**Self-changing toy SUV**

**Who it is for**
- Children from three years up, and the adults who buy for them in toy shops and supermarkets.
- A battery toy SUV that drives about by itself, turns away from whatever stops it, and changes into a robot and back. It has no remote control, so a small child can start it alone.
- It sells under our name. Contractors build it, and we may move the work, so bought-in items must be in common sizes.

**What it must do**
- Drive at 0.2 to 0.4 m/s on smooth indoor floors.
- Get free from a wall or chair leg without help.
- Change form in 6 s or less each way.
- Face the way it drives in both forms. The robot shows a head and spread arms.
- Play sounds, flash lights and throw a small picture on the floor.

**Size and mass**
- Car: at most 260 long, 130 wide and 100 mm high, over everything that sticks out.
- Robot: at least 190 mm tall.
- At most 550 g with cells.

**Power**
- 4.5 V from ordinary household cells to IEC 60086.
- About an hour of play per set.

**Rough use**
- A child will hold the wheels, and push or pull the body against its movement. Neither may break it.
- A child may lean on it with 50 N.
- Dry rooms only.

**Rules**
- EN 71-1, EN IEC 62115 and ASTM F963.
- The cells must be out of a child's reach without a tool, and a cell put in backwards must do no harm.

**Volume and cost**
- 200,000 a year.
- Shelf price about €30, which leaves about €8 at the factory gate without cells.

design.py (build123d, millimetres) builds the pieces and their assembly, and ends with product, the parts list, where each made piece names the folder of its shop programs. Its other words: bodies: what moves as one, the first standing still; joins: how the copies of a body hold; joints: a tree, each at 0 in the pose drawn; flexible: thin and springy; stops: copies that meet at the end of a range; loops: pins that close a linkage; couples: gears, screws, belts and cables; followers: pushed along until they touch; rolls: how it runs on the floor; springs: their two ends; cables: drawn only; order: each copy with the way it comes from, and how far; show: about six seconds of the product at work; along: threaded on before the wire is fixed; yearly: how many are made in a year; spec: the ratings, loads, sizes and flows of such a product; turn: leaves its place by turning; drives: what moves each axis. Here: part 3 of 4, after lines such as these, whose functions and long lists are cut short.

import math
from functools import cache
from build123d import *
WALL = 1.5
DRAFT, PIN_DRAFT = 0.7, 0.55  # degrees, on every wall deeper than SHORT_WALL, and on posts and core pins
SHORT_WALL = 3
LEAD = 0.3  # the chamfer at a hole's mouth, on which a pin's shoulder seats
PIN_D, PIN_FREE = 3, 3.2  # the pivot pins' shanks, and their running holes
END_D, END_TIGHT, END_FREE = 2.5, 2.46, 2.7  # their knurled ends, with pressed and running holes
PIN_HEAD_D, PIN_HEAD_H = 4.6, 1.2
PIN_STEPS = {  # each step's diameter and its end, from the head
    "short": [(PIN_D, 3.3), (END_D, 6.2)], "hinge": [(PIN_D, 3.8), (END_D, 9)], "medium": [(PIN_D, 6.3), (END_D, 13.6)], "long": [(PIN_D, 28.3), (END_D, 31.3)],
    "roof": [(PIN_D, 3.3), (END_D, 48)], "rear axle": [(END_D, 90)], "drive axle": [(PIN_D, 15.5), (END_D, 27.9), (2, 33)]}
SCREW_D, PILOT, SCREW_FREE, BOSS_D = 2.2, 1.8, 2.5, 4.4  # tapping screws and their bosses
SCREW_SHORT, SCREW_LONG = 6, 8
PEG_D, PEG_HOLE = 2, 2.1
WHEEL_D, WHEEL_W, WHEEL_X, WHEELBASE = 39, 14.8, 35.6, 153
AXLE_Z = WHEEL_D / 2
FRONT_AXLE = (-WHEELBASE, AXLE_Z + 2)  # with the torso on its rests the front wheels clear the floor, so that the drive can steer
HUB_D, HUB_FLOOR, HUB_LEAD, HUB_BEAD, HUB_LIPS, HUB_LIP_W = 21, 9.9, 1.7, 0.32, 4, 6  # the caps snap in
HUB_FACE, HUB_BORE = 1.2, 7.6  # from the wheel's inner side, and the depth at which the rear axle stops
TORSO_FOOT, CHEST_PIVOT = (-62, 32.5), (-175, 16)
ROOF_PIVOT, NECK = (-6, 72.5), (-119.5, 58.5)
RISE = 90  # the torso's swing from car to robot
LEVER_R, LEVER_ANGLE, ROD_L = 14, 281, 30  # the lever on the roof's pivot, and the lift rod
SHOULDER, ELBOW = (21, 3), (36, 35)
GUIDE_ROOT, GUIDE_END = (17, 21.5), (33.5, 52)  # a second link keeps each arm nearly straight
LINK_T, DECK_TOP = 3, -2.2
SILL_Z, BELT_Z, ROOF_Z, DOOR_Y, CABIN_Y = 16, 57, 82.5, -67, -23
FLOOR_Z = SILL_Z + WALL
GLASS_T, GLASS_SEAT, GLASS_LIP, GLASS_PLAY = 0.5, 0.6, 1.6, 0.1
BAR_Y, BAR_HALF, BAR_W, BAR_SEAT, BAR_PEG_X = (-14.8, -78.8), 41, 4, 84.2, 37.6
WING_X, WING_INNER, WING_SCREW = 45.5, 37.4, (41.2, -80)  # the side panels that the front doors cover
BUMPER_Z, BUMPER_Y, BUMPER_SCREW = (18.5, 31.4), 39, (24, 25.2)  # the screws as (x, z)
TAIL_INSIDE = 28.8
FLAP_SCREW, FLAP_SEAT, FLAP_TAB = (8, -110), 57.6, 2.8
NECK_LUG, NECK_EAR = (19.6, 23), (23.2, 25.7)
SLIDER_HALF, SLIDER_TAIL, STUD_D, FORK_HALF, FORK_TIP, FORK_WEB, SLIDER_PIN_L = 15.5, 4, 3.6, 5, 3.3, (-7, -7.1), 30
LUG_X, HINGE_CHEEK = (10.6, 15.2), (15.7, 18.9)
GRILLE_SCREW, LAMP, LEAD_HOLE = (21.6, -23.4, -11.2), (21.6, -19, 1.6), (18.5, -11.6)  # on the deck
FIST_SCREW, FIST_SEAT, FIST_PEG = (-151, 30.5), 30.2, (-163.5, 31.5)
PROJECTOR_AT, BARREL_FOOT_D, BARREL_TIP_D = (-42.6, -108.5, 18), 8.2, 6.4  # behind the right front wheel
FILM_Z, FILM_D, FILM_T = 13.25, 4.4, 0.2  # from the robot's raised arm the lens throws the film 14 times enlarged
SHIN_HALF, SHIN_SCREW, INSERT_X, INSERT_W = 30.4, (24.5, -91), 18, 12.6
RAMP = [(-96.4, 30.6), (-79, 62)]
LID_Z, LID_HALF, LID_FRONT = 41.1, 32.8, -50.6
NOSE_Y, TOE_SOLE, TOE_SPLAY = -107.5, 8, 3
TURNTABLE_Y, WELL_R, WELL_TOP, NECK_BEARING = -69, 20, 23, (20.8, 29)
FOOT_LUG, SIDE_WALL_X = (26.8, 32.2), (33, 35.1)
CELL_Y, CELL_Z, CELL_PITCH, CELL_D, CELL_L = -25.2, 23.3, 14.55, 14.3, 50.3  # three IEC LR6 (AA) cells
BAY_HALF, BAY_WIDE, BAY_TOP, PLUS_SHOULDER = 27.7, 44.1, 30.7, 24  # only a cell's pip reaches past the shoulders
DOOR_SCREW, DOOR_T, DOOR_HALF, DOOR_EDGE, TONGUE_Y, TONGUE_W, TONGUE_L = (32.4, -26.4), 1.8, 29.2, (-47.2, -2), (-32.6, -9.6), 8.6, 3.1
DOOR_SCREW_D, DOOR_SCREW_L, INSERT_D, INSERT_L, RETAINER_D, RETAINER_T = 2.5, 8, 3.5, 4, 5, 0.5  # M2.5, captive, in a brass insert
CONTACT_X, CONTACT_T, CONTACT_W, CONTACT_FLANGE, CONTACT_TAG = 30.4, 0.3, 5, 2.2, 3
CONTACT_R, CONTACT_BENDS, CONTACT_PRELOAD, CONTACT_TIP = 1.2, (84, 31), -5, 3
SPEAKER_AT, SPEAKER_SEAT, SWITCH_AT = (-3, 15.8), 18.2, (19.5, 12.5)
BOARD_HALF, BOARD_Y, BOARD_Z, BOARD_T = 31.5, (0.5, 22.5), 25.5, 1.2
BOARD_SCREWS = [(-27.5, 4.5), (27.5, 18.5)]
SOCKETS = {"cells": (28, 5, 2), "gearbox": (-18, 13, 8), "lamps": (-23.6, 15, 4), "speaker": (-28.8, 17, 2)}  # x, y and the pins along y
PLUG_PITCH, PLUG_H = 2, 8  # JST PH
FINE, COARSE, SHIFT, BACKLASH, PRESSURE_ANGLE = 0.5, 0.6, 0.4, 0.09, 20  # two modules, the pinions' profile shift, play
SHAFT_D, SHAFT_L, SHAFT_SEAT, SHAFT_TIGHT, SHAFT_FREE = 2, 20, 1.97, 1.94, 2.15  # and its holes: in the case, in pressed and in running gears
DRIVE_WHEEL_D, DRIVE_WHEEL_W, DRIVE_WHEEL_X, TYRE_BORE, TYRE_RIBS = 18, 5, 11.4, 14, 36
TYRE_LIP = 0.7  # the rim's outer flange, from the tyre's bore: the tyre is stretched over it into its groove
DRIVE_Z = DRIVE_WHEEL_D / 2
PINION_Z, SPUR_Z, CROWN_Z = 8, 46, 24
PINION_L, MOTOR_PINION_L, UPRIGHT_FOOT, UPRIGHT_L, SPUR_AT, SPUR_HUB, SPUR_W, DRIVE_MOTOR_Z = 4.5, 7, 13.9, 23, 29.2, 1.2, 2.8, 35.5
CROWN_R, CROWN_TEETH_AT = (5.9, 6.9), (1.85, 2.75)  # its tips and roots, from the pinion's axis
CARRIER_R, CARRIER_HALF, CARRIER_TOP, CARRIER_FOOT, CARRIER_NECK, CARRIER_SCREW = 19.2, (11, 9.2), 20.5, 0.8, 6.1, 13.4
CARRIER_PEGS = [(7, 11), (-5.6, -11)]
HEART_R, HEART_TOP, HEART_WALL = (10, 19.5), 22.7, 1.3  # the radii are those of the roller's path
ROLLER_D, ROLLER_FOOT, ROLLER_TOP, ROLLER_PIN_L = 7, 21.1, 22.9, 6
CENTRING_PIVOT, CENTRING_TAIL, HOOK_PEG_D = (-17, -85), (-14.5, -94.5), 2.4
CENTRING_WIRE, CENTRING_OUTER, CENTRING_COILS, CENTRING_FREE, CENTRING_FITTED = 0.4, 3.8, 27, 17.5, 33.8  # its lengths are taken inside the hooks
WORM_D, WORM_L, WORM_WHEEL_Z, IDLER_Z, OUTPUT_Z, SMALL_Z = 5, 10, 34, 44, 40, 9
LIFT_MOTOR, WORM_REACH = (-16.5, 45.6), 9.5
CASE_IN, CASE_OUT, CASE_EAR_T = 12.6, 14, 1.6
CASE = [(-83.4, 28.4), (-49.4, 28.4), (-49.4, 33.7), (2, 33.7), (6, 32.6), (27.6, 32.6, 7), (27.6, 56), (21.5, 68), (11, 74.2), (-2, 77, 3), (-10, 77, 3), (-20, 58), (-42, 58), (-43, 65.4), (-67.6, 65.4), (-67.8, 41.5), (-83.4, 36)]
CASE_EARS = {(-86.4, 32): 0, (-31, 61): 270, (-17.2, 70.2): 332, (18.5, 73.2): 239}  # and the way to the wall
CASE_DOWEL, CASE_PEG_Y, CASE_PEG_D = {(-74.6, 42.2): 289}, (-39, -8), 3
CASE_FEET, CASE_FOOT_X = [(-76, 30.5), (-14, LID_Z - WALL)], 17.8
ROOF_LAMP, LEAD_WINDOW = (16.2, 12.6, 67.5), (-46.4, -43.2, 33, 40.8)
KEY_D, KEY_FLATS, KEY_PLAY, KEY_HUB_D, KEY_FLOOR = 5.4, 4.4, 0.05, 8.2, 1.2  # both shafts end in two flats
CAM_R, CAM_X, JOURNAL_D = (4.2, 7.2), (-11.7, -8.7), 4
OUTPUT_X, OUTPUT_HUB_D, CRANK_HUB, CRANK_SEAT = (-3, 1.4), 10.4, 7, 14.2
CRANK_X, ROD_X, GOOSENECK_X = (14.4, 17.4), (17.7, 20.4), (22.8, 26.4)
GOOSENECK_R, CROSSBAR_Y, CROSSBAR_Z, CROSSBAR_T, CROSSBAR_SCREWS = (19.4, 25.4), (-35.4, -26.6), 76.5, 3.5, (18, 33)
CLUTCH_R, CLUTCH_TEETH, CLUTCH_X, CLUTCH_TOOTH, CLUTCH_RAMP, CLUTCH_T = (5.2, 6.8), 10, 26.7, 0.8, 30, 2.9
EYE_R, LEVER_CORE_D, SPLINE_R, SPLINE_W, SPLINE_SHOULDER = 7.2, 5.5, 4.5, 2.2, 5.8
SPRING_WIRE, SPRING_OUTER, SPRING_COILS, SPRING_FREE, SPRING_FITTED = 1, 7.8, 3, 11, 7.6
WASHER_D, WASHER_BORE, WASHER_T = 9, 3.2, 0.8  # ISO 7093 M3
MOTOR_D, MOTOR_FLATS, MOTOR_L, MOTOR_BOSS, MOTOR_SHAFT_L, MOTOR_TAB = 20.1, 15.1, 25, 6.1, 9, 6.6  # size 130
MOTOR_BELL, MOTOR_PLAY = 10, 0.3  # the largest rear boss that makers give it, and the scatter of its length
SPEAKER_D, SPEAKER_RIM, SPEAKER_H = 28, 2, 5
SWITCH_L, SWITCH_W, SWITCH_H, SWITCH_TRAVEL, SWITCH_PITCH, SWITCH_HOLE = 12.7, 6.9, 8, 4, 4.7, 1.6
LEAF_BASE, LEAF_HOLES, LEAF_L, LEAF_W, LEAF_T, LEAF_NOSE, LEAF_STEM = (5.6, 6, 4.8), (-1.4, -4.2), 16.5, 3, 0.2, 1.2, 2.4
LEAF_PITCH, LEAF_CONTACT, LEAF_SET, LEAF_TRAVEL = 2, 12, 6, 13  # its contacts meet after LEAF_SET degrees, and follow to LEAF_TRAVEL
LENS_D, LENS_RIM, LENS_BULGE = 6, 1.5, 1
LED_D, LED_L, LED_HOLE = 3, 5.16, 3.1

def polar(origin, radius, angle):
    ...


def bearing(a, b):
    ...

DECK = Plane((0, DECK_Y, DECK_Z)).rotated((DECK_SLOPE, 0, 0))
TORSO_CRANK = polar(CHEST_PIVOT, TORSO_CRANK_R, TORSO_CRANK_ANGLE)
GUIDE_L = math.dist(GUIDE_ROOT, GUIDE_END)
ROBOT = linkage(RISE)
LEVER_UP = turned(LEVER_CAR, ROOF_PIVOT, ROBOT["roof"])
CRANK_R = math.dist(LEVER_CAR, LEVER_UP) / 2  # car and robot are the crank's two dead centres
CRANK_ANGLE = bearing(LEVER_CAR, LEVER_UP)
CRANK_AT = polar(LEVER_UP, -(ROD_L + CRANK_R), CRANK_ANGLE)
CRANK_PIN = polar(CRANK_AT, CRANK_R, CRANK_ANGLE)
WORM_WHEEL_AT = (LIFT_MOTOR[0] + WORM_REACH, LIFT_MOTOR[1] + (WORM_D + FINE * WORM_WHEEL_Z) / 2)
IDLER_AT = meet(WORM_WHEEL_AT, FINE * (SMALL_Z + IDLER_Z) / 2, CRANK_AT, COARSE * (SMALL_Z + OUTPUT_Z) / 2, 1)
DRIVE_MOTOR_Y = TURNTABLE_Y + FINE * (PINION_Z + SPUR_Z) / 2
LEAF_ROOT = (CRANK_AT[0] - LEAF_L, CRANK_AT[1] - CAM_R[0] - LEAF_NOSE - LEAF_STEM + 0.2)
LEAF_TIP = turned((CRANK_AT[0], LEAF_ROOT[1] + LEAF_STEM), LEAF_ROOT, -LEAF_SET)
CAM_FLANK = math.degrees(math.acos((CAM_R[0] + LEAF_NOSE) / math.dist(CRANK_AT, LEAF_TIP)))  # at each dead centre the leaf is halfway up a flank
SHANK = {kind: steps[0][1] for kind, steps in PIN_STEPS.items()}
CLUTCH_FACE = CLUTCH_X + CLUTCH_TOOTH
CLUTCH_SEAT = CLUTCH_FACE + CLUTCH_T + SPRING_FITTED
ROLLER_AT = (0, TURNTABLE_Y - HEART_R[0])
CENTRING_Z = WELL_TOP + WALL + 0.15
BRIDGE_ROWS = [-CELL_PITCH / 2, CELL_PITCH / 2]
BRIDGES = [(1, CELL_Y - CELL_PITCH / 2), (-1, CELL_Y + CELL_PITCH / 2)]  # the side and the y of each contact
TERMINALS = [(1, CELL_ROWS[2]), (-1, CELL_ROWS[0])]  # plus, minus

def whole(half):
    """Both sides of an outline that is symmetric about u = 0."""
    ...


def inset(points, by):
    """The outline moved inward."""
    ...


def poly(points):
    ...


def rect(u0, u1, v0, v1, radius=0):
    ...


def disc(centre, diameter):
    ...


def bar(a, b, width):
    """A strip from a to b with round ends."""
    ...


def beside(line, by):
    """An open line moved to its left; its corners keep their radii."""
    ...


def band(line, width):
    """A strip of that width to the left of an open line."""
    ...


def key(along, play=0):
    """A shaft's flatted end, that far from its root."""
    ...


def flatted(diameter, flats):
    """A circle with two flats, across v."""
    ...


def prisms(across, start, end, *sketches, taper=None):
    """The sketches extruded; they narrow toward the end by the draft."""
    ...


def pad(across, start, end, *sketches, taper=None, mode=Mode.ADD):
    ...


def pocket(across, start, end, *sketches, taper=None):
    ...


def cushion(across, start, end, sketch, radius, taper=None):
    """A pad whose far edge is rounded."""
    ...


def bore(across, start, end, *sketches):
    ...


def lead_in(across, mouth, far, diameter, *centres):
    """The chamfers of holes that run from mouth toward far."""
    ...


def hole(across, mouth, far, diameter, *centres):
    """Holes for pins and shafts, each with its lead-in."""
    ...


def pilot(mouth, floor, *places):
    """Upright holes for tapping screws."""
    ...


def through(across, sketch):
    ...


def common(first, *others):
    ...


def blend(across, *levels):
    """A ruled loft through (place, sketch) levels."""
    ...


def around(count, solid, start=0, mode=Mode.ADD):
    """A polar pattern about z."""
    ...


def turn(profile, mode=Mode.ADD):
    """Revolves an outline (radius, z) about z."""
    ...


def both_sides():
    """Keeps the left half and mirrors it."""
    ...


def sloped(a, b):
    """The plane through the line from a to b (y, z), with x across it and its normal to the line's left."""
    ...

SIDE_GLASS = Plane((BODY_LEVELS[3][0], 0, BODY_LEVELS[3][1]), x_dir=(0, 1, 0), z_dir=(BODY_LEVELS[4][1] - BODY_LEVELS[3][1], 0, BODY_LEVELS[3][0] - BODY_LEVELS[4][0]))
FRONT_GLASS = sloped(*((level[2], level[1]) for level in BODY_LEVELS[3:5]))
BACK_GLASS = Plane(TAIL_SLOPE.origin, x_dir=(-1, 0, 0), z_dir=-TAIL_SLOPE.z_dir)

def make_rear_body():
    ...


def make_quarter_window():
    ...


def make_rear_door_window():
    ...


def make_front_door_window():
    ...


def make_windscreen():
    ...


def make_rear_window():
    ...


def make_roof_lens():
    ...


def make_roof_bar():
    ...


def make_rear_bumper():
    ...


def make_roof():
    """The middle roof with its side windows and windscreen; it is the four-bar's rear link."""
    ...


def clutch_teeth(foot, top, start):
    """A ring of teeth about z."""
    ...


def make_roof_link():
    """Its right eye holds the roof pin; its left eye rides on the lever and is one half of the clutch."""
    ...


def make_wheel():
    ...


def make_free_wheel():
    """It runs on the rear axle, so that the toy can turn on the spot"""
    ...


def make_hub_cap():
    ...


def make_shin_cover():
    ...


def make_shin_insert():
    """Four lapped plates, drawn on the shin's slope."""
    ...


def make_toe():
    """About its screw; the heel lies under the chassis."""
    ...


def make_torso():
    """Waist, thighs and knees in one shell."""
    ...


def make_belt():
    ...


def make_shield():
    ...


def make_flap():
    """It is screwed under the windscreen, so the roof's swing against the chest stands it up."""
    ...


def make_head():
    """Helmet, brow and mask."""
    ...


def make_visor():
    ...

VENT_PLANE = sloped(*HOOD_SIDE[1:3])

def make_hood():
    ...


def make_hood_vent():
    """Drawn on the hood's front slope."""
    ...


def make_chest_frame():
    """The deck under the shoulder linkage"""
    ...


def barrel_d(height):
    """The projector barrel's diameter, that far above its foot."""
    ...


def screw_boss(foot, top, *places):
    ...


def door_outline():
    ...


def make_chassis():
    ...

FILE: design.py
def make_battery_door():
    """Two tongues at one end, a captive screw at the other"""
    with BuildPart() as door:
        pad("z", SILL_Z, SILL_Z - DOOR_T, poly(door_outline()), *(rect(-DOOR_HALF - TONGUE_L, 1 - DOOR_HALF, y - TONGUE_W / 2, y + TONGUE_W / 2, 0.8) for y in TONGUE_Y))
        ribs = prisms("z", SILL_Z, CELL_Z, *(rect(-30, 30, y - 0.6, y + 0.6) for _, y in BRIDGES))  # they stiffen it and keep the cells apart
        add([common(rib, through("y", poly(whole([(BAY_HALF - 0.6, SILL_Z), (BAY_HALF - 5, SILL_Z + 4.2)])))) for rib in ribs])
        bore("z", 10, 20, disc(DOOR_SCREW, DOOR_SCREW_D + 0.3))
    return door.part


def contact_line():
    """A contact's underside as (x, z) from its screw: flange, leg, the crest that presses on the cell, lead-in."""
    first, second = CONTACT_BENDS
    high, outer = BAY_TOP + WALL - CELL_Z, CONTACT_R + CONTACT_T
    bulge = outer / math.cos(math.radians(second / 2)) * math.cos(math.radians(first + second / 2 - 90)) - outer
    crest = (CELL_L / 2 - CONTACT_X - bulge + CONTACT_T / math.cos(math.radians(second / 2)) * math.cos(math.radians(first + second / 2 - 90)), -high)
    return [(2.5, 0), (crest[0] + high / math.tan(math.radians(first)), 0), crest, polar(crest, CONTACT_TIP, 180 + first + second)]


def contact(rows, tag=0):
    """Stamped from strip, with a sprung leg for each cell"""
    under = contact_line()
    over = beside(under, -CONTACT_T)
    side = poly([under[0], *((*p, CONTACT_R) for p in under[1:3]), under[3], over[3], *((*p, CONTACT_R + CONTACT_T) for p in over[2:0:-1]), over[0]])
    with BuildPart() as strip:
        for y in rows:
            pad("y", y - CONTACT_W / 2, y + CONTACT_W / 2, side, taper=0)
        pad("z", 0, CONTACT_T, rect(-CONTACT_FLANGE, under[0][0], rows[0] - CONTACT_W / 2, rows[-1] + CONTACT_W / 2 + tag))
        bore("z", 0, CONTACT_T, disc((0, 0), SCREW_FREE))
    return strip.part


def make_cell_bridge():
    return contact(BRIDGE_ROWS)


def make_cell_terminal():
    return contact([0], CONTACT_TAG)


def make_board():
    """It carries the controller, the drivers and the slide switch"""
    x, y = SWITCH_AT
    with BuildPart() as board:
        pad("z", 0, BOARD_T, rect(-BOARD_HALF, BOARD_HALF, *BOARD_Y))
        bore("z", 0, BOARD_T, *(disc(screw, SCREW_FREE) for screw in BOARD_SCREWS), *(disc((x + k * SWITCH_PITCH, y), SWITCH_HOLE) for k in (-1, 0, 1)))
    return board.part


def make_projector_barrel():
    """Lens at the foot, film under the lamp"""
    foot, lamp = BARREL_FOOT_D / 2, FILM_Z + FILM_T + LED_L - 0.8
    with BuildPart() as barrel:
        turn([(LENS_D / 2 + 0.05, 0), (foot - 0.3, 0), (foot, 0.3), (foot, 3), (barrel_d(lamp) / 2, lamp), (LED_HOLE / 2, lamp), (LED_HOLE / 2, FILM_Z + FILM_T), (FILM_D / 2 + 0.05, FILM_Z + FILM_T), (LENS_D / 2 - 0.35, LENS_RIM + 0.3), (LENS_D / 2 + 0.05, LENS_RIM + 0.05)])
    return barrel.part


def make_picture_film():
    with BuildPart() as film:
        pad("z", 0, FILM_T, disc((0, 0), FILM_D))
    return film.part


# Gears, crank, clutch and gearbox
def half_tooth(module, teeth, shift, radius):
    """Half the angle, in radians, that an involute tooth fills at that radius."""
    angle = math.radians(PRESSURE_ANGLE)
    roll = math.acos(min(module * teeth * math.cos(angle) / 2 / radius, 1))
    return (module * (math.pi / 2 + 2 * shift * math.tan(angle)) - BACKLASH / 2) / (module * teeth) + math.tan(angle) - angle - math.tan(roll) + roll


def gear(module, teeth, shift):
    """An involute outline with a tooth on +u; the pinions' tips are shortened."""
    pitch = module * teeth / 2
    root, tip = pitch + module * (shift - 1.25), pitch + module * (shift + (0.75 if shift > 0 else 1))
    start = max(root, pitch * math.cos(math.radians(PRESSURE_ANGLE)))
    at = lambda k, side, radius: polar((0, 0), radius, 360 * k / teeth + side * math.degrees(half_tooth(module, teeth, shift, radius)))
    edges = []
    for k in range(teeth):
        for side in (-1, 1):
            edges.append(Edge.make_three_point_arc(*(at(k, side, radius) for radius in (start, (2 * start + tip) / 3, tip))))
            if start > root:
                edges.append(Edge.make_line(at(k, side, root), at(k, side, start)))
        edges += [Edge.make_line(at(k, -1, tip), at(k, 1, tip)), Edge.make_line(at(k, 1, root), at(k + 1, -1, root))]
    return Face(Wire(edges))


def ring(inner, outer):
    return (disc((0, 0), outer) - disc((0, 0), inner)).face()


def sleeve(inner, outer, low, high):
    with BuildPart() as tube:
        pad("z", low, high, ring(inner, outer), taper=0)
    return tube.part


def pinion_of(length):
    with BuildPart() as pinion:
        pad("z", 0, length, gear(FINE, PINION_Z, SHIFT), taper=0)
        hole("z", length, 0, SHAFT_TIGHT, (0, 0))
    return pinion.part


def make_pinion():
    return pinion_of(PINION_L)


def make_motor_pinion():
    """It is pressed on flush with the shaft's end."""
    return pinion_of(MOTOR_PINION_L)


def make_spur_gear():
    """Its hub keeps the carrier in the chassis."""
    top = SPUR_HUB + SPUR_W
    with BuildPart() as spur:
        pad("z", SPUR_HUB, top, gear(FINE, SPUR_Z, -SHIFT))
        pocket("z", top, top - 1.4, ring(4.8, FINE * SPUR_Z - 4.4))
        pad("z", top, top + 0.6, disc((0, 0), 4.8))
        pad("z", SPUR_HUB, 0, disc((0, 0), CARRIER_NECK + 2))
        hole("z", 0, top + 1, SHAFT_TIGHT, (0, 0))
    return spur.part


def crown_tooth(radius):
    """The section that meshes with the pinion at that radius."""
    rolling = radius * PINION_Z / CROWN_Z
    slope = math.tan(math.acos(FINE * PINION_Z / 2 * math.cos(math.radians(PRESSURE_ANGLE)) / rolling))
    half = math.pi * radius / CROWN_Z - rolling * half_tooth(FINE, PINION_Z, SHIFT, rolling) - BACKLASH / 2
    return poly(whole([(half + (z - rolling) * slope, z) for z in CROWN_TEETH_AT]))


def make_crown_gear():
    root = CROWN_TEETH_AT[1]
    with BuildPart() as crown:
        pad("z", root, root + WALL, disc((0, 0), 2 * CROWN_R[1] + 0.3))
        pad("z", root, -1, disc((0, 0), 5.2))
        pad("z", root + WALL, CARRIER_HALF[0] - WALL - 0.1, disc((0, 0), 5.2))
        around(CROWN_Z, blend("x", *((radius, crown_tooth(radius)) for radius in CROWN_R)), 180 / CROWN_Z)
        hole("z", -1, 12, END_TIGHT, (0, 0))
    return crown.part


def make_worm():
    lead, r = math.pi * FINE, WORM_D / 2
    section = [(r + out, side * (lead / 4 + BACKLASH * 0.6 + out * math.tan(math.radians(PRESSURE_ANGLE)))) for out, side in ((-0.62, -1), (0.6, -1), (0.6, 1), (-0.62, 1))]
    groove = Solid.sweep(Plane.XZ * poly(section), Wire([Edge.make_helix(lead, lead, r)]), is_frenet=True)
    with BuildPart() as worm:
        pad("z", -WORM_L / 2, WORM_L / 2, disc((0, 0), WORM_D + 2 * FINE), taper=0)
        for k in range(-4, 4):
            add(Pos(0, 0, k * lead) * groove, mode=Mode.SUBTRACT)
        hole("z", -WORM_L / 2, MOTOR_SHAFT_L - WORM_REACH, SHAFT_TIGHT, (0, 0))  # the shaft stops on its floor
    return worm.part


def make_worm_wheel():
    with BuildPart() as wheel:
        pad("z", -1.5, 1.5, gear(FINE, WORM_WHEEL_Z, 0))
        pocket("z", 1.5, 0, ring(5, FINE * WORM_WHEEL_Z - 4))
        pad("z", -1.5, -6.5, gear(FINE, SMALL_Z, SHIFT), taper=0)
        hole("z", -6.5, 2, SHAFT_FREE, (0, 0))
    return wheel.part


def make_idler_gear():
    with BuildPart() as idler:
        pad("z", -6.3, -3.5, gear(FINE, IDLER_Z, -SHIFT))
        pocket("z", -6.3, -4.9, ring(5, FINE * IDLER_Z - 4.4))
        pad("z", -3.5, 1.5, gear(COARSE, SMALL_Z, SHIFT), taper=0)
        hole("z", -6.3, 2, SHAFT_FREE, (0, 0))
    return idler.part


def make_output_gear():
    start, end = OUTPUT_X
    with BuildPart() as output:
        pad("z", start, end, gear(COARSE, OUTPUT_Z, -SHIFT), taper=0)
        pocket("z", end, start + WALL, ring(OUTPUT_HUB_D, COARSE * OUTPUT_Z - 4.6))
        pad("z", end, CRANK_HUB - 0.1, disc((0, 0), OUTPUT_HUB_D))  # it runs against the left bearing, and so holds the crank shaft endwise
        pocket("z", start, CRANK_HUB, key(0, KEY_PLAY), taper=PIN_DRAFT)
    return output.part

def make_crank_shaft():
    """Its cam closes the position switch in robot form, and opens it half a turn later, in car form."""
    low, high = CAM_R
    corner = (low / math.sin(math.radians(CAM_FLANK)), 0)
    flanks = poly([(*corner, low), *(polar(corner, 20, side * (180 - CAM_FLANK)) for side in (1, -1))])
    with BuildPart() as shaft:
        pad("z", *CAM_X, (flanks & disc((0, 0), 2 * high)).face().rotate(Axis.Z, bearing(CRANK_AT, LEAF_TIP) + 90))
        pad("z", CAM_X[0], -CASE_IN + 0.1, disc((0, 0), 6))
        pad("z", -CASE_IN + 0.1, -CASE_OUT - 1, disc((0, 0), JOURNAL_D))
        pad("z", CAM_X[1], OUTPUT_X[0], disc((0, 0), 6.3))
        pad("z", OUTPUT_X[0], CRANK_SEAT, key(0), taper=PIN_DRAFT)
        pilot(CRANK_SEAT, 1, (0, 0))
        pocket("z", -CASE_OUT - 1, -0.5, disc((0, 0), 2.2), taper=PIN_DRAFT)
    return shaft.part


def make_crank():
    pin = polar((0, 0), CRANK_R, CRANK_ANGLE)
    with BuildPart() as crank:
        pad("z", *CRANK_X, bar((0, 0), pin, 6.6), disc((0, 0), 9.6))
        pad("z", CRANK_X[0], CASE_IN - 1.7, disc((0, 0), KEY_HUB_D), taper=0)
        pad("z", CASE_IN - 1.7, CRANK_HUB, disc((0, 0), KEY_HUB_D))
        pocket("z", CRANK_HUB, CRANK_SEAT, key(CRANK_HUB - OUTPUT_X[0], KEY_PLAY), taper=PIN_DRAFT)
        pocket("z", CRANK_X[1], CRANK_SEAT + KEY_FLOOR, disc((0, 0), 4.8))
        bore("z", 10, 20, disc((0, 0), SCREW_FREE))
        hole("z", *CRANK_X[::-1], END_TIGHT, pin)
    return crank.part


def make_lift_rod():
    with BuildPart() as rod:
        pad("z", *ROD_X, bar((0, 0), (ROD_L, 0), 4.4), disc((0, 0), 6.6), disc((ROD_L, 0), 6.6))
        bore("z", *ROD_X, disc((0, 0), PIN_FREE), disc((ROD_L, 0), PIN_FREE))
    return rod.part


def spline(reach, more=0):
    """The lever's core with its four ribs."""
    half = SPLINE_W / 2 + more
    ribs = (rect(-10, 10, -half, half) + rect(-half, half, -10, 10)) & disc((0, 0), 2 * (reach + more))
    return (ribs + disc((0, 0), LEVER_CORE_D + 2 * more)).face()


def make_lever():
    """It turns on the roof pin's end and stays put endwise: its ribs bear on the roof link, and only the clutch disc slides on them."""
    pin, shoulder, end = polar((0, 0), LEVER_R, LEVER_ANGLE), GOOSENECK_X[0] - 0.13, CLUTCH_FACE + CLUTCH_T - 0.2
    with BuildPart() as lever:
        pad("z", *CRANK_X, bar((0, 0), pin, 6.6), disc((0, 0), 2 * SPLINE_SHOULDER + 0.6))
        pad("z", CRANK_X[1], shoulder, spline(SPLINE_SHOULDER - 0.2, 0.2), taper=PIN_DRAFT)
        pad("z", shoulder, end - SHORT_WALL, spline(SPLINE_R, 0.1), taper=PIN_DRAFT)
        pad("z", end - SHORT_WALL, end, spline(SPLINE_R))
        pad("z", end, CLUTCH_SEAT, disc((0, 0), LEVER_CORE_D - 0.1), taper=PIN_DRAFT)
        pocket("z", CRANK_X[0], PIN_STEPS["roof"][-1][1] - GOOSENECK_X[1] + 0.5, disc((0, 0), END_FREE + 0.05), taper=PIN_DRAFT)
        lead_in("z", *CRANK_X, END_FREE + 0.05, (0, 0))
        pilot(CLUTCH_SEAT, GOOSENECK_X[0] + 0.8, (0, 0))
        hole("z", *CRANK_X[::-1], END_TIGHT, pin)
    return lever.part


def make_clutch_disc():
    with BuildPart() as clutch:
        pad("z", CLUTCH_FACE, CLUTCH_FACE + CLUTCH_T, disc((0, 0), 2 * EYE_R))
        add(clutch_teeth(CLUTCH_FACE, CLUTCH_X, 180 / CLUTCH_TEETH))
        bore("z", CLUTCH_FACE, CLUTCH_FACE + CLUTCH_T, spline(SPLINE_R, KEY_PLAY))
    return clutch.part


def make_clutch_spring():
    return sleeve(SPRING_OUTER - 2 * SPRING_WIRE, SPRING_OUTER, 0, SPRING_FITTED)


def case_outline(depth):
    """The gearbox's inside, open below where it stands over the spur gear."""
    return inset([*((y, z - 5) for y, z in CASE[:2]), *CASE[2:]], depth)


def motor_cradle(across, front, back, middle):
    """Ribs for a motor whose face lies at front along that axis, and its body toward back (1 or -1); middle is its other coordinate."""
    area = lambda a, b, c, d: rect(*sorted((front + back * a, front + back * b)), middle + c, middle + d) if across == "y" else rect(middle + c, middle + d, *sorted((front + back * a, front + back * b)))
    section = lambda diameter, flats: Pos(0, middle) * flatted(diameter, flats).rotate(Axis.Z, 90)
    rear = MOTOR_L + MOTOR_PLAY
    pad("x", CASE_IN, 0, area(-1.4, 0.05, -5, 5), taper=PIN_DRAFT)
    pad("x", CASE_IN, MOTOR_BELL / 2 + 0.2, area(rear - 0.05, rear + 1.3, -5, 5), taper=PIN_DRAFT)
    ribs = prisms("x", CASE_IN, 5.3, *(area(6.5, 19, u - 0.65, u + 0.65) for u in (-8.3, -3.5, 3.5, 8.3)))  # on the can's flats, and on its round
    add([rib - through(across, section(MOTOR_D + 0.1, MOTOR_FLATS + 0.1)) for rib in ribs])
    bore(across, front - 2, front + 2, disc((0, middle), MOTOR_BOSS + 0.06))


def case_shell(hubs, shaft_hole, taper):
    """What both gearbox halves have, drawn at +x: walls, feet, motor seats and shaft bosses that end at those hubs."""
    pad("x", 0, CASE_OUT, poly(CASE))
    pocket("x", 0, CASE_IN, poly(case_outline(CASE_OUT - CASE_IN)))
    for x, y, z, slot in [*((CASE_FOOT_X, y, z, SCREW_FREE) for y, z in CASE_FEET), (*ROOF_LAMP[:2], ROOF_LAMP[2] + 1, LED_HOLE)]:
        pad("x", CASE_OUT, x + 2.4, rect(y - 3.2, y + 3.2, z - 0.03, z + WALL + 0.03), taper=PIN_DRAFT)
        bore("z", z - 1, z + 3, poly([(x - slot / 2, y - slot / 2 + 0.03, slot / 2 - 0.1), (x + 3, y - slot / 2 - 0.05), (x + 3, y + slot / 2 + 0.05), (x - slot / 2, y + slot / 2 - 0.03, slot / 2 - 0.1)]))
    under = DRIVE_MOTOR_Z - 1.4
    pad("x", CASE_IN, 0, rect(TURNTABLE_Y - 2.4, DRIVE_MOTOR_Y - 4.5, under, DRIVE_MOTOR_Z + 0.05), rect(TURNTABLE_Y - 2.4, TURNTABLE_Y + 2.4, under, UPRIGHT_FOOT + UPRIGHT_L - 0.3), taper=PIN_DRAFT)
    hole("z", under + 0.1, under + 3, SHAFT_D + 0.08, (0, TURNTABLE_Y))  # one rib holds the motor and the upright shaft, and so their mesh
    motor_cradle("z", DRIVE_MOTOR_Z, 1, DRIVE_MOTOR_Y)
    motor_cradle("y", LIFT_MOTOR[0], -1, LIFT_MOTOR[1])
    (front, rear), floor = CASE_PEG_Y, CASE[2][1]
    hole("z", floor, floor + 1.6, CASE_PEG_D + 0.06, (0, front))
    bore("z", floor, floor + 1.6, bar((0, rear - 0.4), (0, rear + 0.4), CASE_PEG_D + 0.06))
    for centre, hub in zip((WORM_WHEEL_AT, IDLER_AT), hubs):
        pad("x", CASE_IN, hub, disc(centre, 4.8))
        pocket("x", hub, SHAFT_L / 2 + 0.2 * bool(taper), disc(centre, shaft_hole), taper=taper)
        lead_in("x", hub, CASE_IN, shaft_hole, centre)


def case_ears(thick, ears):
    pad("x", 0, thick, *(bar(ear, polar(ear, 0.5, way), 4.8) for ear, way in ears.items()), *(bar(ear, polar(ear, 2.6, way), 3) for ear, way in ears.items()))


def make_left_gearbox():
    with BuildPart() as case:
        case_shell((1.7, 1.7), SHAFT_D + 0.28, PIN_DRAFT)
        case_ears(CASE_EAR_T, CASE_EARS | CASE_DOWEL)
        pad("x", CASE_IN, CRANK_HUB + 0.1, disc(CRANK_AT, KEY_HUB_D + 3.2))
        pad("x", CASE_IN + 0.5, CASE_IN - 4.6, disc(ROOF_PIVOT, 6.6))
        hole("x", CASE_IN - 4.6, CASE_OUT, END_FREE, ROOF_PIVOT)
        bore("x", -1, 4, *(disc(ear, SCREW_FREE) for ear in CASE_EARS))
        slots = [(polar(peg, 0.25, bearing(peg, IDLER_AT)), polar(peg, -0.25, bearing(peg, IDLER_AT))) for peg in CASE_DOWEL]
        bore("x", 0, 4, *(bar(*ends, PEG_HOLE - 0.04) for ends in slots))  # the gear shafts locate the halves, and the dowel only sets their turn
        pocket("x", CRANK_HUB, CASE_OUT + 0.1, disc(CRANK_AT, KEY_HUB_D + 0.3), taper=PIN_DRAFT)
    return case.part


def lead_slot():
    """It is open to the joint of the halves, so that the finished harness is laid in."""
    return prisms("x", 0, CASE_OUT + 0.1, rect(*LEAD_WINDOW, 1), taper=PIN_DRAFT)[0]


def make_right_gearbox():
    y, z = LEAF_ROOT
    with BuildPart() as case:
        case_shell((6.7, 6.5), SHAFT_SEAT, 0)
        case_ears(5.4, CASE_EARS)
        case_ears(CASE_EAR_T, CASE_DOWEL)
        add([cushion("x", 0, -2, disc(ear, PEG_D), 0.4) for ear in CASE_DOWEL])
        bore("x", -1, 6, *(disc(ear, PILOT) for ear in CASE_EARS))
        pad("x", CASE_OUT, CASE_OUT + 1.2, disc(CRANK_AT, JOURNAL_D + 3))
        pad("x", CASE_OUT, GOOSENECK_X[0] - 0.3, disc(ROOF_PIVOT, 6))
        pocket("x", GOOSENECK_X[0], CASE_IN - 1, disc(ROOF_PIVOT, END_FREE + 0.16), taper=PIN_DRAFT)
        lead_in("x", GOOSENECK_X[0] - 0.3, 0, END_FREE + 0.16, ROOF_PIVOT)
        bore("x", 10, 16, disc(CRANK_AT, JOURNAL_D + 0.2))
        add(lead_slot(), mode=Mode.SUBTRACT)
        pad("x", CASE_IN, CASE_IN - 3, *(disc((y + u, z - LEAF_PITCH / 2), 1.55) for u in LEAF_HOLES))
        mirror(about=Plane.YZ, mode=Mode.REPLACE)
    return case.part


# Turntable, about its axis
def carrier_walls(far, floor):
    """Half of the gear chamber, from the axle's height."""
    x, y = CARRIER_HALF
    pad("z", *sorted((DRIVE_Z, far), reverse=True), rect(-x, x, -y, y, 2))
    pocket("z", DRIVE_Z, floor, rect(-x + WALL, x - WALL, -y + WALL, y - WALL, 0.8))
    bore("x", -15, 0, disc((0, DRIVE_Z), PIN_FREE))
    bore("x", 0, 15, disc((0, DRIVE_Z), END_FREE))


def heart(depth):
    """The heart cam, that far inside the path of the roller's centre; its notch lies ahead."""
    low, high = HEART_R
    lift = (high - low) / math.pi
    lean = lambda radius: math.atan(lift / radius)
    path = [(low + lift * math.radians(angle), angle - 90) for angle in range(0, 180, 15)]
    points = [(0, depth / math.cos(lean(low)) - low), *(polar(polar((0, 0), r, angle), -depth, angle - math.degrees(lean(r))) for r, angle in path), (0, high - depth / math.cos(lean(high)))]
    flank = Edge.make_spline([Vector(*point) for point in points])
    return Face(Wire([flank, flank.mirror(Plane.YZ)]))


def make_carrier():
    under, (foot, top) = CARRIER_TOP - WALL, NECK_BEARING
    land = UPRIGHT_FOOT + PINION_L + 0.2
    with BuildPart() as carrier:
        carrier_walls(under, under)
        pad("z", under, CARRIER_TOP, disc((0, 0), 2 * CARRIER_R))
        pad("z", CARRIER_TOP, HEART_TOP, heart(ROLLER_D / 2))
        pocket("z", CARRIER_TOP, HEART_TOP, heart(ROLLER_D / 2 + HEART_WALL))
        pad("z", CARRIER_TOP, foot, disc((0, 0), CARRIER_NECK + 2.2))  # thrust collar
        add(cushion("z", foot, top - 0.1, disc((0, 0), CARRIER_NECK), LEAD, taper=PIN_DRAFT))
        pad("z", under, land, disc((0, 0), 4.8))
        screw_boss(under, DRIVE_Z, (0, CARRIER_SCREW), (0, -CARRIER_SCREW))
        pad("z", under, DRIVE_Z, *(bar((x, math.copysign(CARRIER_HALF[1], y)), (x, y), 2.6) for x, y in CARRIER_PEGS))
        pad("z", DRIVE_Z, DRIVE_Z - WALL, *(disc(peg, PEG_D) for peg in CARRIER_PEGS))
        hole("z", land, top, END_D + 0.12, (0, 0))
        pocket("z", top, land + 2, disc((0, 0), END_D + 0.9), taper=PIN_DRAFT)  # only a short land guides the upright shaft, so that the carrier cannot wedge it
    return carrier.part


def make_carrier_cover():
    with BuildPart() as cover:
        pad("z", DRIVE_Z, DRIVE_Z - WALL, poly(whole([(3, -CARRIER_SCREW - 3, 2), (9.6, -13.2, 2), (9.6, 13.2, 2), (3, CARRIER_SCREW + 3, 2)])))
        carrier_walls(CARRIER_FOOT, CARRIER_FOOT + 1)
        bore("z", 5, 10, *(disc((0, side * CARRIER_SCREW), SCREW_FREE) for side in (1, -1)), *(disc(peg, PEG_HOLE) for peg in CARRIER_PEGS))
    return cover.part


def make_centring_lever():
    with BuildPart() as lever:
        pad("z", CENTRING_Z, CENTRING_Z + LINK_T, bar(CENTRING_PIVOT, ROLLER_AT, 4.8), bar(CENTRING_PIVOT, CENTRING_TAIL, 3.6), disc(CENTRING_PIVOT, 6.6))
        pad("z", CENTRING_Z, FLOOR_Z + 0.3, disc(CENTRING_TAIL, HOOK_PEG_D))  # the spring's hook cannot pass under it
        bore("z", CENTRING_Z, CENTRING_Z + LINK_T, disc(CENTRING_PIVOT, PIN_FREE))
        pad("z", CENTRING_Z, ROLLER_TOP + 0.15, disc(ROLLER_AT, 4.6))
        hole("z", ROLLER_TOP + 0.15, CARRIER_TOP + 0.3 + ROLLER_PIN_L, SHAFT_TIGHT, ROLLER_AT)
    return lever.part


def make_centring_roller():
    with BuildPart() as roller:
        pad("z", ROLLER_FOOT, ROLLER_TOP, disc((0, 0), ROLLER_D))
        pad("z", ROLLER_FOOT, CARRIER_TOP + 0.15, disc((0, 0), 4))  # only this hub rubs on the carrier
        hole("z", ROLLER_TOP, CARRIER_TOP, SHAFT_FREE, (0, 0))
    return roller.part


def make_centring_spring():
    return sleeve(CENTRING_OUTER - 2 * CENTRING_WIRE, CENTRING_OUTER, 0, CENTRING_FITTED)


def small_wheel(bore_d):
    r, w = TYRE_BORE / 2, DRIVE_WHEEL_W
    with BuildPart() as wheel:
        turn([(0, 0), (r + 0.9, 0), (r + 0.9, 1), (r + 0.22, 1), (r + 0.18, w - 1), (r + TYRE_LIP, w - 1), (r + TYRE_LIP, w - 0.5), (r + TYRE_LIP - 0.5, w), (r - 1.3, w), (r - 1.4, 1.4), (2.8, 1.4), (2.7, w), (0, w)])
        hole("z", 0, w, bore_d, (0, 0))
    return wheel.part


def make_drive_wheel():
    return small_wheel(SHAFT_D - 0.04)


def make_idle_wheel():
    """It runs free, so that the carrier turns when the toy is stopped."""
    return small_wheel(PIN_FREE)


def make_drive_tyre():
    r = DRIVE_WHEEL_D / 2
    with BuildPart() as tyre:
        pad("z", 1, DRIVE_WHEEL_W - 1, ring(TYRE_BORE, DRIVE_WHEEL_D))
        around(TYRE_RIBS, prisms("z", 0, DRIVE_WHEEL_W, poly([(r - 0.4, 0), (r + 0.1, -0.45), (r + 0.1, 0.45)]), taper=0)[0], 180 / TYRE_RIBS, Mode.SUBTRACT)
    return tyre.part


# Pins and axles, knurled where they are pressed
def shank_outline(kind):
    """From under the head to the tip; each step is a cone, which seats in its hole's lead-in."""
    steps = PIN_STEPS[kind]
    r, length = steps[-1][0] / 2, steps[-1][1]
    cones = [p for (d, end), (following, _) in zip(steps, steps[1:]) for p in ((d / 2, -end), (following / 2, -end - (d - following) / 2))]
    return [(steps[0][0] / 2, 0), *cones, (r, LEAD - length), (r - LEAD, -length), (0, -length)]


def pin_outline(kind):
    head = PIN_HEAD_D / 2
    return [(0, PIN_HEAD_H), (head - 0.3, PIN_HEAD_H), (head, PIN_HEAD_H - 0.3), (head, 0), *shank_outline(kind)]


def headed_pin(kind):
    with BuildPart() as pin:
        turn(pin_outline(kind))
    return pin.part


def make_short_pin():
    return headed_pin("short")


def make_hinge_pin():
    return headed_pin("hinge")


def make_medium_pin():
    return headed_pin("medium")


def make_long_pin():
    return headed_pin("long")


def make_drive_axle():
    """One step stops the crown gear, the next the drive wheel."""
    return headed_pin("drive axle")


def make_roof_pin():
    return headed_pin("roof")


def rod_outline(diameter, length):
    r, end = diameter / 2, diameter / 10
    return [(0, length), (r - end, length), (r, length - end), (r, end), (r - end, 0), (0, 0)]


def plain_rod(diameter, length):
    with BuildPart() as rod:
        turn(rod_outline(diameter, length))
    return rod.part


def make_rear_axle():
    return headed_pin("rear axle")


def upright_outline():
    """Pinion and spur gear are pressed against its two shoulders."""
    r, thick, top = SHAFT_D / 2, END_D / 2, SPUR_AT - UPRIGHT_FOOT
    ends = rod_outline(SHAFT_D, UPRIGHT_L)
    return [*ends[:3], (r, top + thick - r), (thick, top), (thick, PINION_L), (r, PINION_L - thick + r), *ends[3:]]


def make_upright_shaft():
    with BuildPart() as shaft:
        turn(upright_outline())
    return shaft.part


def make_slider_pin():
    return plain_rod(END_D, SLIDER_PIN_L)


# Bought parts
def make_gear_shaft():
    return plain_rod(SHAFT_D, SHAFT_L)


def make_roller_pin():
    return plain_rod(SHAFT_D, ROLLER_PIN_L)


def cross_recess(top, deep):
    around(4, blend("z", (top + 0.07, rect(0, 1.2, -0.25, 0.25)), (top - deep, rect(0, 0.5, -0.25, 0.25))), mode=Mode.SUBTRACT)


def tapping_screw(length):
    r = SCREW_D / 2
    with BuildPart() as screw:
        turn([(0, 1.83), (1.4, 1.83), (2.1, 1.06), (2.1, 0), (r, 0), (r, 1.76 - length), (0.2, -length), (0, -length)])
        cross_recess(1.83, 1.03)
    return screw.part


def make_screw():
    return tapping_screw(SCREW_SHORT)


def make_long_screw():
    return tapping_screw(SCREW_LONG)


def make_door_screw():
    r = DOOR_SCREW_D / 2
    with BuildPart() as screw:
        turn([(0, 2.1), (1.6, 2.1), (2.5, 1.3), (2.5, 0), (r, 0), (r, 0.3 - DOOR_SCREW_L), (r - 0.3, -DOOR_SCREW_L), (0, -DOOR_SCREW_L)])
        cross_recess(2.1, 1.2)
    return screw.part


def make_door_insert():
    return sleeve(DOOR_SCREW_D, INSERT_D, -INSERT_L, 0)


def make_door_retainer():
    """It grips the screw's thread, so that the screw stays in the door."""
    return sleeve(DOOR_SCREW_D, RETAINER_D, 0, RETAINER_T)


def make_clutch_washer():
    return sleeve(WASHER_BORE, WASHER_D, 0, WASHER_T)


def make_motor_capacitor():
    """It lies beside the motor's end cap, with a leg on each tab."""
    z, tab = -MOTOR_L - 2.5, MOTOR_TAB + 0.2
    with BuildPart() as capacitor:
        add(cushion("z", z + 0.8, z - 0.8, disc((0, 8), 4), 0.6, taper=0))
        pad("z", z - 0.2, z + 0.2, band([(1, 7.4), (tab, 5), (tab, -0.5)], 0.4))
        both_sides()
    return capacitor.part


def make_motor():
    with BuildPart() as motor:
        pad("z", 0, 5 - MOTOR_L, flatted(MOTOR_D, MOTOR_FLATS), taper=0)
        fillet(motor.faces().sort_by(Axis.Z)[-1].edges(), 0.9)
        pad("z", 5 - MOTOR_L, -MOTOR_L, flatted(MOTOR_D - 1, MOTOR_FLATS - 1), taper=0)  # end cap
        pad("z", 1.6, -MOTOR_L - 1.5, disc((0, 0), MOTOR_BOSS), taper=0)
        pad("z", -MOTOR_L, -MOTOR_L - 3, *(rect(x - 0.2, x + 0.2, -1, 1) for x in (MOTOR_TAB, -MOTOR_TAB)))
        bore("z", 2, -2.6, disc((0, 0), SHAFT_D + 0.04))
    return motor.part


def make_motor_shaft():
    with BuildPart() as shaft:
        turn([(r, z - 2.5) for r, z in rod_outline(SHAFT_D, MOTOR_SHAFT_L + 2.5)])
    return shaft.part


def make_cell():
    r = CELL_D / 2
    with BuildPart() as cell:
        turn([(0, 0), (r - 0.4, 0), (r, 0.5), (r, CELL_L - 1.7), (r - 0.4, CELL_L - 1.2), (2.55, CELL_L - 1.2), (2.55, CELL_L), (0, CELL_L)])
    return cell.part


def make_lamp():
    with BuildPart() as lamp:
        pad("z", 0, LED_L, disc((0, 0), LED_D), taper=0)
        fillet(lamp.edges().sort_by(Axis.Z)[-1], LED_D / 2 - 0.1)
        pad("z", 0, 1, disc((0, 0), 3.8))
        pad("z", 0, -4, *(rect(x - 0.25, x + 0.25, -0.25, 0.25) for x in (1.25, -1.25)), taper=0)
    return lamp.part


def make_lens():
    with BuildPart() as lens:
        with BuildSketch(Plane.XZ):
            with BuildLine():
                TangentArc((0, LENS_RIM + LENS_BULGE), (LENS_D / 2, LENS_RIM), tangent=(1, 0))
                Polyline((LENS_D / 2, LENS_RIM), (LENS_D / 2, 0), (0, 0), (0, LENS_RIM + LENS_BULGE))
            make_face()
        revolve(axis=Axis.Z)
    return lens.part


def make_speaker():
    r = SPEAKER_D / 2
    with BuildPart() as speaker:
        turn([(0, -0.8), (4.9, -1.8), (r - SPEAKER_RIM, -0.4), (r - SPEAKER_RIM, 0), (r, 0), (r, -1.1), (11.7, -1.1), (11.4, -3.1), (6.75, -3.1), (6.75, -SPEAKER_H), (0, -SPEAKER_H)])
        pad("z", -3.1, -3.8, rect(-2.6, 2.6, -10.7, -7.1))  # solder tags
    return speaker.part


def make_switch():
    with BuildPart() as switch:
        pad("z", 0, SWITCH_H, rect(-SWITCH_L / 2, SWITCH_L / 2, -SWITCH_W / 2, SWITCH_W / 2), taper=0)
        pocket("z", SWITCH_H, SWITCH_H - 1, rect(-SWITCH_TRAVEL - 0.02, SWITCH_TRAVEL + 0.02, -1.6, 1.6))
        pad("z", 0, -3.2, *(rect(k * SWITCH_PITCH - 0.6, k * SWITCH_PITCH + 0.6, -0.2, 0.2) for k in (-1, 0, 1)), taper=0)
    return switch.part


def make_switch_lever():
    with BuildPart() as lever:
        pad("z", SWITCH_H - 0.95, SWITCH_H + 4, rect(-SWITCH_TRAVEL, 0, -1.5, 1.5), taper=0)
    return lever.part


def leaf(start, end, height):
    pad("z", (LEAF_BASE[2] - LEAF_W) / 2, (LEAF_BASE[2] + LEAF_W) / 2, rect(start, end, height - LEAF_T / 2, height + LEAF_T / 2))


def make_position_switch():
    """The leaf switch's base and solder tags, about the root of its moving leaf."""
    long, high, thick = LEAF_BASE
    with BuildPart() as switch:
        pad("z", 0, thick, rect(-long, 0, (-LEAF_PITCH - high) / 2, (high - LEAF_PITCH) / 2, 0.4), taper=0)
        bore("z", 0, thick, *(disc((u, -LEAF_PITCH / 2), 1.6) for u in LEAF_HOLES))
        for height in (0, -LEAF_PITCH):
            leaf(-long - 2, -long, height)
    return switch.part


def make_position_leaf():
    rivet = LEAF_PITCH - LEAF_T / 2 - (LEAF_CONTACT + 0.8) * math.sin(math.radians(LEAF_SET))
    with BuildPart() as moving:
        leaf(0, LEAF_L + LEAF_NOSE, 0)
        pad("z", (LEAF_BASE[2] - LEAF_W) / 2, (LEAF_BASE[2] + LEAF_W) / 2, (bar((LEAF_L, 0), (LEAF_L, LEAF_STEM), 2 * LEAF_NOSE) & rect(0, 30, 0, 5)).face())
        pad("y", 0, -rivet, disc((LEAF_CONTACT, LEAF_BASE[2] / 2), 1.6))
    return moving.part


def make_position_contact():
    with BuildPart() as contact_leaf:
        leaf(0, LEAF_CONTACT + 1.4, -LEAF_PITCH)
    return contact_leaf.part


def connector(ways):
    """A keyed plug in its socket."""
    half = PLUG_PITCH * (ways + 1) / 2 - 0.05
    with BuildPart() as plug:
        pad("z", 0, 6, rect(-2.25, 2.25, -half, half), taper=0)
        pad("z", 6, PLUG_H, rect(-1.7, 1.5, -half + 0.05, half - 0.05))
        bore("z", 2, 6, rect(1.7, 2.3, -half + 2.4, half - 2.4))  # the key's slot
    return plug.part


def make_two_way_plug():
    return connector(2)


def make_lamp_plug():
    return connector(SOCKETS["lamps"][2])


def make_gearbox_plug():
    return connector(SOCKETS["gearbox"][2])


# Where the links stand in robot form
def hinged(centre, angle, to=None):
    """A turn about an axis across the car, which may then be carried to another place."""
    return Pos(0, *(to or centre)) * Rot(angle, 0, 0) * Pos(0, -centre[0], -centre[1])


def swung(side, centre, angle, to=None):
    """The same on the deck, for the left (1) or right (-1) side."""
    to = to or centre
    return Pos(side * to[0], to[1]) * Rot(0, 0, side * angle) * Pos(-side * centre[0], -centre[1])


def facing(at, way, across=None):
    """Puts a piece's origin there, with its z that way."""
    return Location(Plane(at, x_dir=across, z_dir=way))


def across(centre, x=0, turn=0, side=1):
    """On an axis across the car, with the piece's z pointing to that side."""
    return facing((side * x, *centre), (side, 0, 0), (0, 1, 0)) * Rot(0, 0, turn)


def meshing(centre, phase, teeth, mate, mate_teeth):
    """The phase at which a gear at mate meshes with the one at centre."""
    line = bearing(centre, mate)
    return (line + 180 + 180 / mate_teeth + (line - phase) * teeth / mate_teeth) % 360


SIDES = (1, -1)
LEFT, RIGHT, FORE, AFT, UP, DOWN = [1, 0, 0], [-1, 0, 0], [0, -1, 0], [0, 1, 0], [0, 0, 1], [0, 0, -1]
HERE = Location()
CHEST = hinged(CHEST_PIVOT, ROBOT["pitch"], ROBOT["pivot"])
ROOF = hinged(ROOF_PIVOT, ROBOT["roof"])
TORSO = hinged(TORSO_FOOT, -RISE)
ON_DECK = CHEST * Location(DECK)
UPPER_ARM = {side: ON_DECK * swung(side, SHOULDER, ROBOT["spread"]) for side in SIDES}
GUIDE = {side: ON_DECK * Pos(side * GUIDE_ROOT[0], GUIDE_ROOT[1]) * Rot(0, 0, 90 + side * (bearing(GUIDE_ROOT, ROBOT["guide"]) - 90)) for side in SIDES}
ARM_DECK = {side: ON_DECK * swung(side, ELBOW, ROBOT["yaw"], ROBOT["elbow"]) for side in SIDES}
ARM = {side: ARM_DECK[side] * Location(DECK).inverse() for side in SIDES}
RIGHT_GLASS = Plane((-SIDE_GLASS.origin.X, 0, SIDE_GLASS.origin.Z), x_dir=(0, 1, 0), z_dir=(SIDE_GLASS.z_dir.X, 0, -SIDE_GLASS.z_dir.Z))
SIDE_PANES = [Location(SIDE_GLASS.offset(-GLASS_SEAT)), Location(RIGHT_GLASS.offset(GLASS_SEAT - GLASS_T))]
WHEELS = [*(across((0, AXLE_Z), WHEEL_X, side=side) for side in SIDES), *(ARM[side] * across(FRONT_AXLE, WHEEL_X, side=side) for side in SIDES)]
TOES = [Pos(side * SHIN_SCREW[0], SHIN_SCREW[1]) * Rot(0, 0, side * TOE_SPLAY) for side in SIDES]
TURNTABLE = Pos(0, TURNTABLE_Y)
DRIVE_AXLE = (TURNTABLE_Y, DRIVE_Z)
SMALL_WHEELS = [across(DRIVE_AXLE, DRIVE_WHEEL_X, 90, side) for side in SIDES]
IDLER_PHASE = meshing(CRANK_AT, 0, OUTPUT_Z, IDLER_AT, SMALL_Z)
WORM_WHEEL_PHASE = meshing(IDLER_AT, IDLER_PHASE, IDLER_Z, WORM_WHEEL_AT, SMALL_Z)
MOTORS = [facing((0, DRIVE_MOTOR_Y, DRIVE_MOTOR_Z), DOWN, AFT), facing((0, *LIFT_MOTOR), AFT, UP)]
PINIONS = [TURNTABLE * Pos(0, 0, UPRIGHT_FOOT), Pos(0, DRIVE_MOTOR_Y, DRIVE_MOTOR_Z - MOTOR_SHAFT_L) * Rot(0, 0, meshing((0, TURNTABLE_Y), 0, SPUR_Z, (0, DRIVE_MOTOR_Y), PINION_Z))]
GEAR_SHAFTS = [across(WORM_WHEEL_AT, -SHAFT_L / 2), across(IDLER_AT, -SHAFT_L / 2)]
POSITION_SWITCH = across(LEAF_ROOT, -CASE_IN)
ROLLER = Pos(*ROLLER_AT)
CENTRING_SPRING = facing((CENTRING_TAIL[0] - HOOK_PEG_D / 2, CENTRING_TAIL[1], CENTRING_Z - 0.15 - CENTRING_OUTER / 2), LEFT)
DOOR_BOSS = facing((*DOOR_SCREW, SILL_Z), DOWN)
POSITION_HINGE = POSITION_SWITCH * Pos(0, 0, LEAF_BASE[2] / 2)
CLUTCH = ROOF * across(ROOF_PIVOT)
SWITCH = facing((*SWITCH_AT, BOARD_Z), DOWN, LEFT)
SPEAKER = facing((*SPEAKER_AT, SPEAKER_SEAT), DOWN, AFT)
PLUGS = {name: Pos(x, y, BOARD_Z + BOARD_T) for name, (x, y, _) in SOCKETS.items()}
PROJECTOR = ARM[-1] * Pos(*PROJECTOR_AT)
LAMPS = [PROJECTOR * facing((0, 0, FILM_Z + FILM_T + LED_L + 0.2), DOWN, LEFT), *(ON_DECK * facing((side * LAMP[0], LAMP[1] + 1.04, LAMP[2]), FORE, LEFT) for side in SIDES)]
ROOF_LAMPS = [facing((side * ROOF_LAMP[0], *ROOF_LAMP[1:]), UP, AFT) for side in SIDES]
CONTACTS = [Pos(side * CONTACT_X, y, BAY_TOP + WALL) * Rot(0, 0, 90 - 90 * side) for side, y in BRIDGES + TERMINALS]
PIN_PLAY = 0.1  # under the axles' heads
SCREWS = {
    "carrier": [TURNTABLE * facing((0, side * CARRIER_SCREW, DRIVE_Z - WALL), DOWN) for side in SIDES],
    "ears": [across(ear, CASE_EAR_T) for ear in CASE_EARS],
    "crank": [across(CRANK_AT, CRANK_SEAT + KEY_FLOOR)],
    "feet": [Pos(side * CASE_FOOT_X, CASE_FEET[0][0], CASE_FEET[0][1] + WALL) for side in SIDES],
    "contacts": [place * Pos(0, 0, CONTACT_T) for place in CONTACTS],
    "board": [Pos(*screw, BOARD_Z + BOARD_T) for screw in BOARD_SCREWS],
    "wings": [facing((side * WING_SCREW[0], WING_SCREW[1], SILL_Z), DOWN) for side in SIDES],
    "posts": [ON_DECK * facing((side * x, v, DECK_TOP - WALL), DOWN) for x, v in (SHOULDER, GUIDE_ROOT) for side in SIDES],
    "fists": [ARM[side] * across(FIST_SCREW, 1.2 - FIST_SEAT, side=-side) for side in SIDES],
}

LONG_SCREWS = {
    "lid": [Pos(side * CASE_FOOT_X, CASE_FEET[1][0], LID_Z + WALL) for side in SIDES],
    "clutch": [CLUTCH * Pos(0, 0, CLUTCH_SEAT + WASHER_T)],
    "toes": [toe * facing((0, 0, SILL_Z - WALL), DOWN) for toe in TOES],
    "grille": [ON_DECK * facing((side * GRILLE_SCREW[0], GRILLE_SCREW[1] - 1.3, GRILLE_SCREW[2]), FORE) for side in SIDES],
    "bumper": [facing((side * BUMPER_SCREW[0], TAIL_INSIDE + WALL + 1.5, BUMPER_SCREW[1]), AFT) for side in SIDES],
    "link": [ROOF * facing((side * x, sum(CROSSBAR_Y) / 2, CROSSBAR_Z - CROSSBAR_T), DOWN) for x in CROSSBAR_SCREWS for side in SIDES],
    "flap": [ROOF * facing((side * FLAP_SCREW[0], FLAP_SCREW[1], FLAP_SEAT - FLAP_TAB), DOWN) for side in SIDES],
}
SHORT_PINS = {
    "crank": [across(CRANK_PIN, CRANK_X[1] + SHANK["short"])],
    "lever": [across(LEVER_UP, CRANK_X[1] + SHANK["short"])],
    "guides": [GUIDE[side] * facing((GUIDE_L, 0, LINK_T + 0.2 - SHANK["short"]), DOWN) for side in SIDES],
    "neck": [across(ROBOT["neck"], NECK_LUG[1] + SHANK["short"], side=side) for side in SIDES],
    "centring": [Pos(*CENTRING_PIVOT, WELL_TOP + WALL + SHANK["short"])],
}
HINGE_PINS = {
    "feet": [across(TORSO_FOOT, FOOT_LUG[1] + SHANK["hinge"], side=side) for side in SIDES],
    "chest": [across(ROBOT["pivot"], LUG_X[1] + SHANK["hinge"], side=side) for side in SIDES],
}
STUB_AXLES = [ARM[side] * across(FRONT_AXLE, SHANK["medium"] - WHEEL_X - HUB_FACE, side=-side) for side in SIDES]
ELBOW_PINS = [ARM_DECK[side] * facing((side * ELBOW[0], ELBOW[1], LINK_T + 0.2 - SHANK["long"]), DOWN) for side in SIDES]


def every(groups):
    return [place for places in groups.values() for place in places]


if __name__ == "__main__":
    assembly = Compound(children=[
        HERE * make_chassis(),  # Chassis-1
        HERE * make_rear_body(),  # Rear body-1
        HERE * make_rear_bumper(),  # Rear bumper-1
        *[place * make_quarter_window() for place in SIDE_PANES],  # Quarter window
        Location(BACK_GLASS.offset(-GLASS_SEAT)) * make_rear_window(),  # Rear window-1
        Pos(0, 0, ROOF_Z - GLASS_SEAT) * make_roof_lens(),  # Roof lens-1
        *[on * Pos(0, y, BAR_SEAT) * make_roof_bar() for on, y in zip((HERE, ROOF), BAR_Y)],  # Roof bar
        HERE * make_shin_cover(),  # Shin cover-1
        *[Pos(side * INSERT_X, 0, 0) * Location(sloped(*RAMP)) * make_shin_insert() for side in SIDES],  # Shin insert
        *[place * make_toe() for place in TOES],  # Toe
        WHEELS[0] * Pos(0, 0, HUB_FLOOR + PIN_PLAY) * make_rear_axle(),  # Rear axle-1
        WHEELS[0] * make_free_wheel(),  # Free wheel-1
        *[place * make_wheel() for place in WHEELS[1:]],  # Wheel
        *[place * Pos(0, 0, HUB_FLOOR) * make_hub_cap() for place in WHEELS],  # Hub cap
        HERE * make_torso(),  # Torso-1
        HERE * make_belt(),  # Belt-1
        HERE * make_shield(),  # Shield-1
        TORSO * across(TORSO_CRANK, -SLIDER_PIN_L / 2) * make_slider_pin(),  # Slider pin-1
        ROOF * make_roof(),  # Roof-1
        ROOF * make_roof_link(),  # Roof link-1
        across(ROOF_PIVOT, GOOSENECK_X[1] + 0.08, side=-1) * make_roof_pin(),  # Roof pin-1
        ROOF * Location(FRONT_GLASS.offset(-GLASS_SEAT)) * make_windscreen(),  # Windscreen-1
        *[ROOF * place * make_front_door_window() for place in SIDE_PANES],  # Front door window
        *[ROOF * place * make_rear_door_window() for place in SIDE_PANES],  # Rear door window
        ROOF * make_flap(),  # Flap-1
        Pos(0, *ROBOT["neck"]) * make_head(),  # Head-1
        Pos(0, *ROBOT["neck"]) * make_visor(),  # Visor-1
        ON_DECK * make_hood(),  # Hood-1
        ON_DECK * Location(VENT_PLANE) * make_hood_vent(),  # Hood vent-1
        ON_DECK * make_chest_frame(),  # Chest frame-1
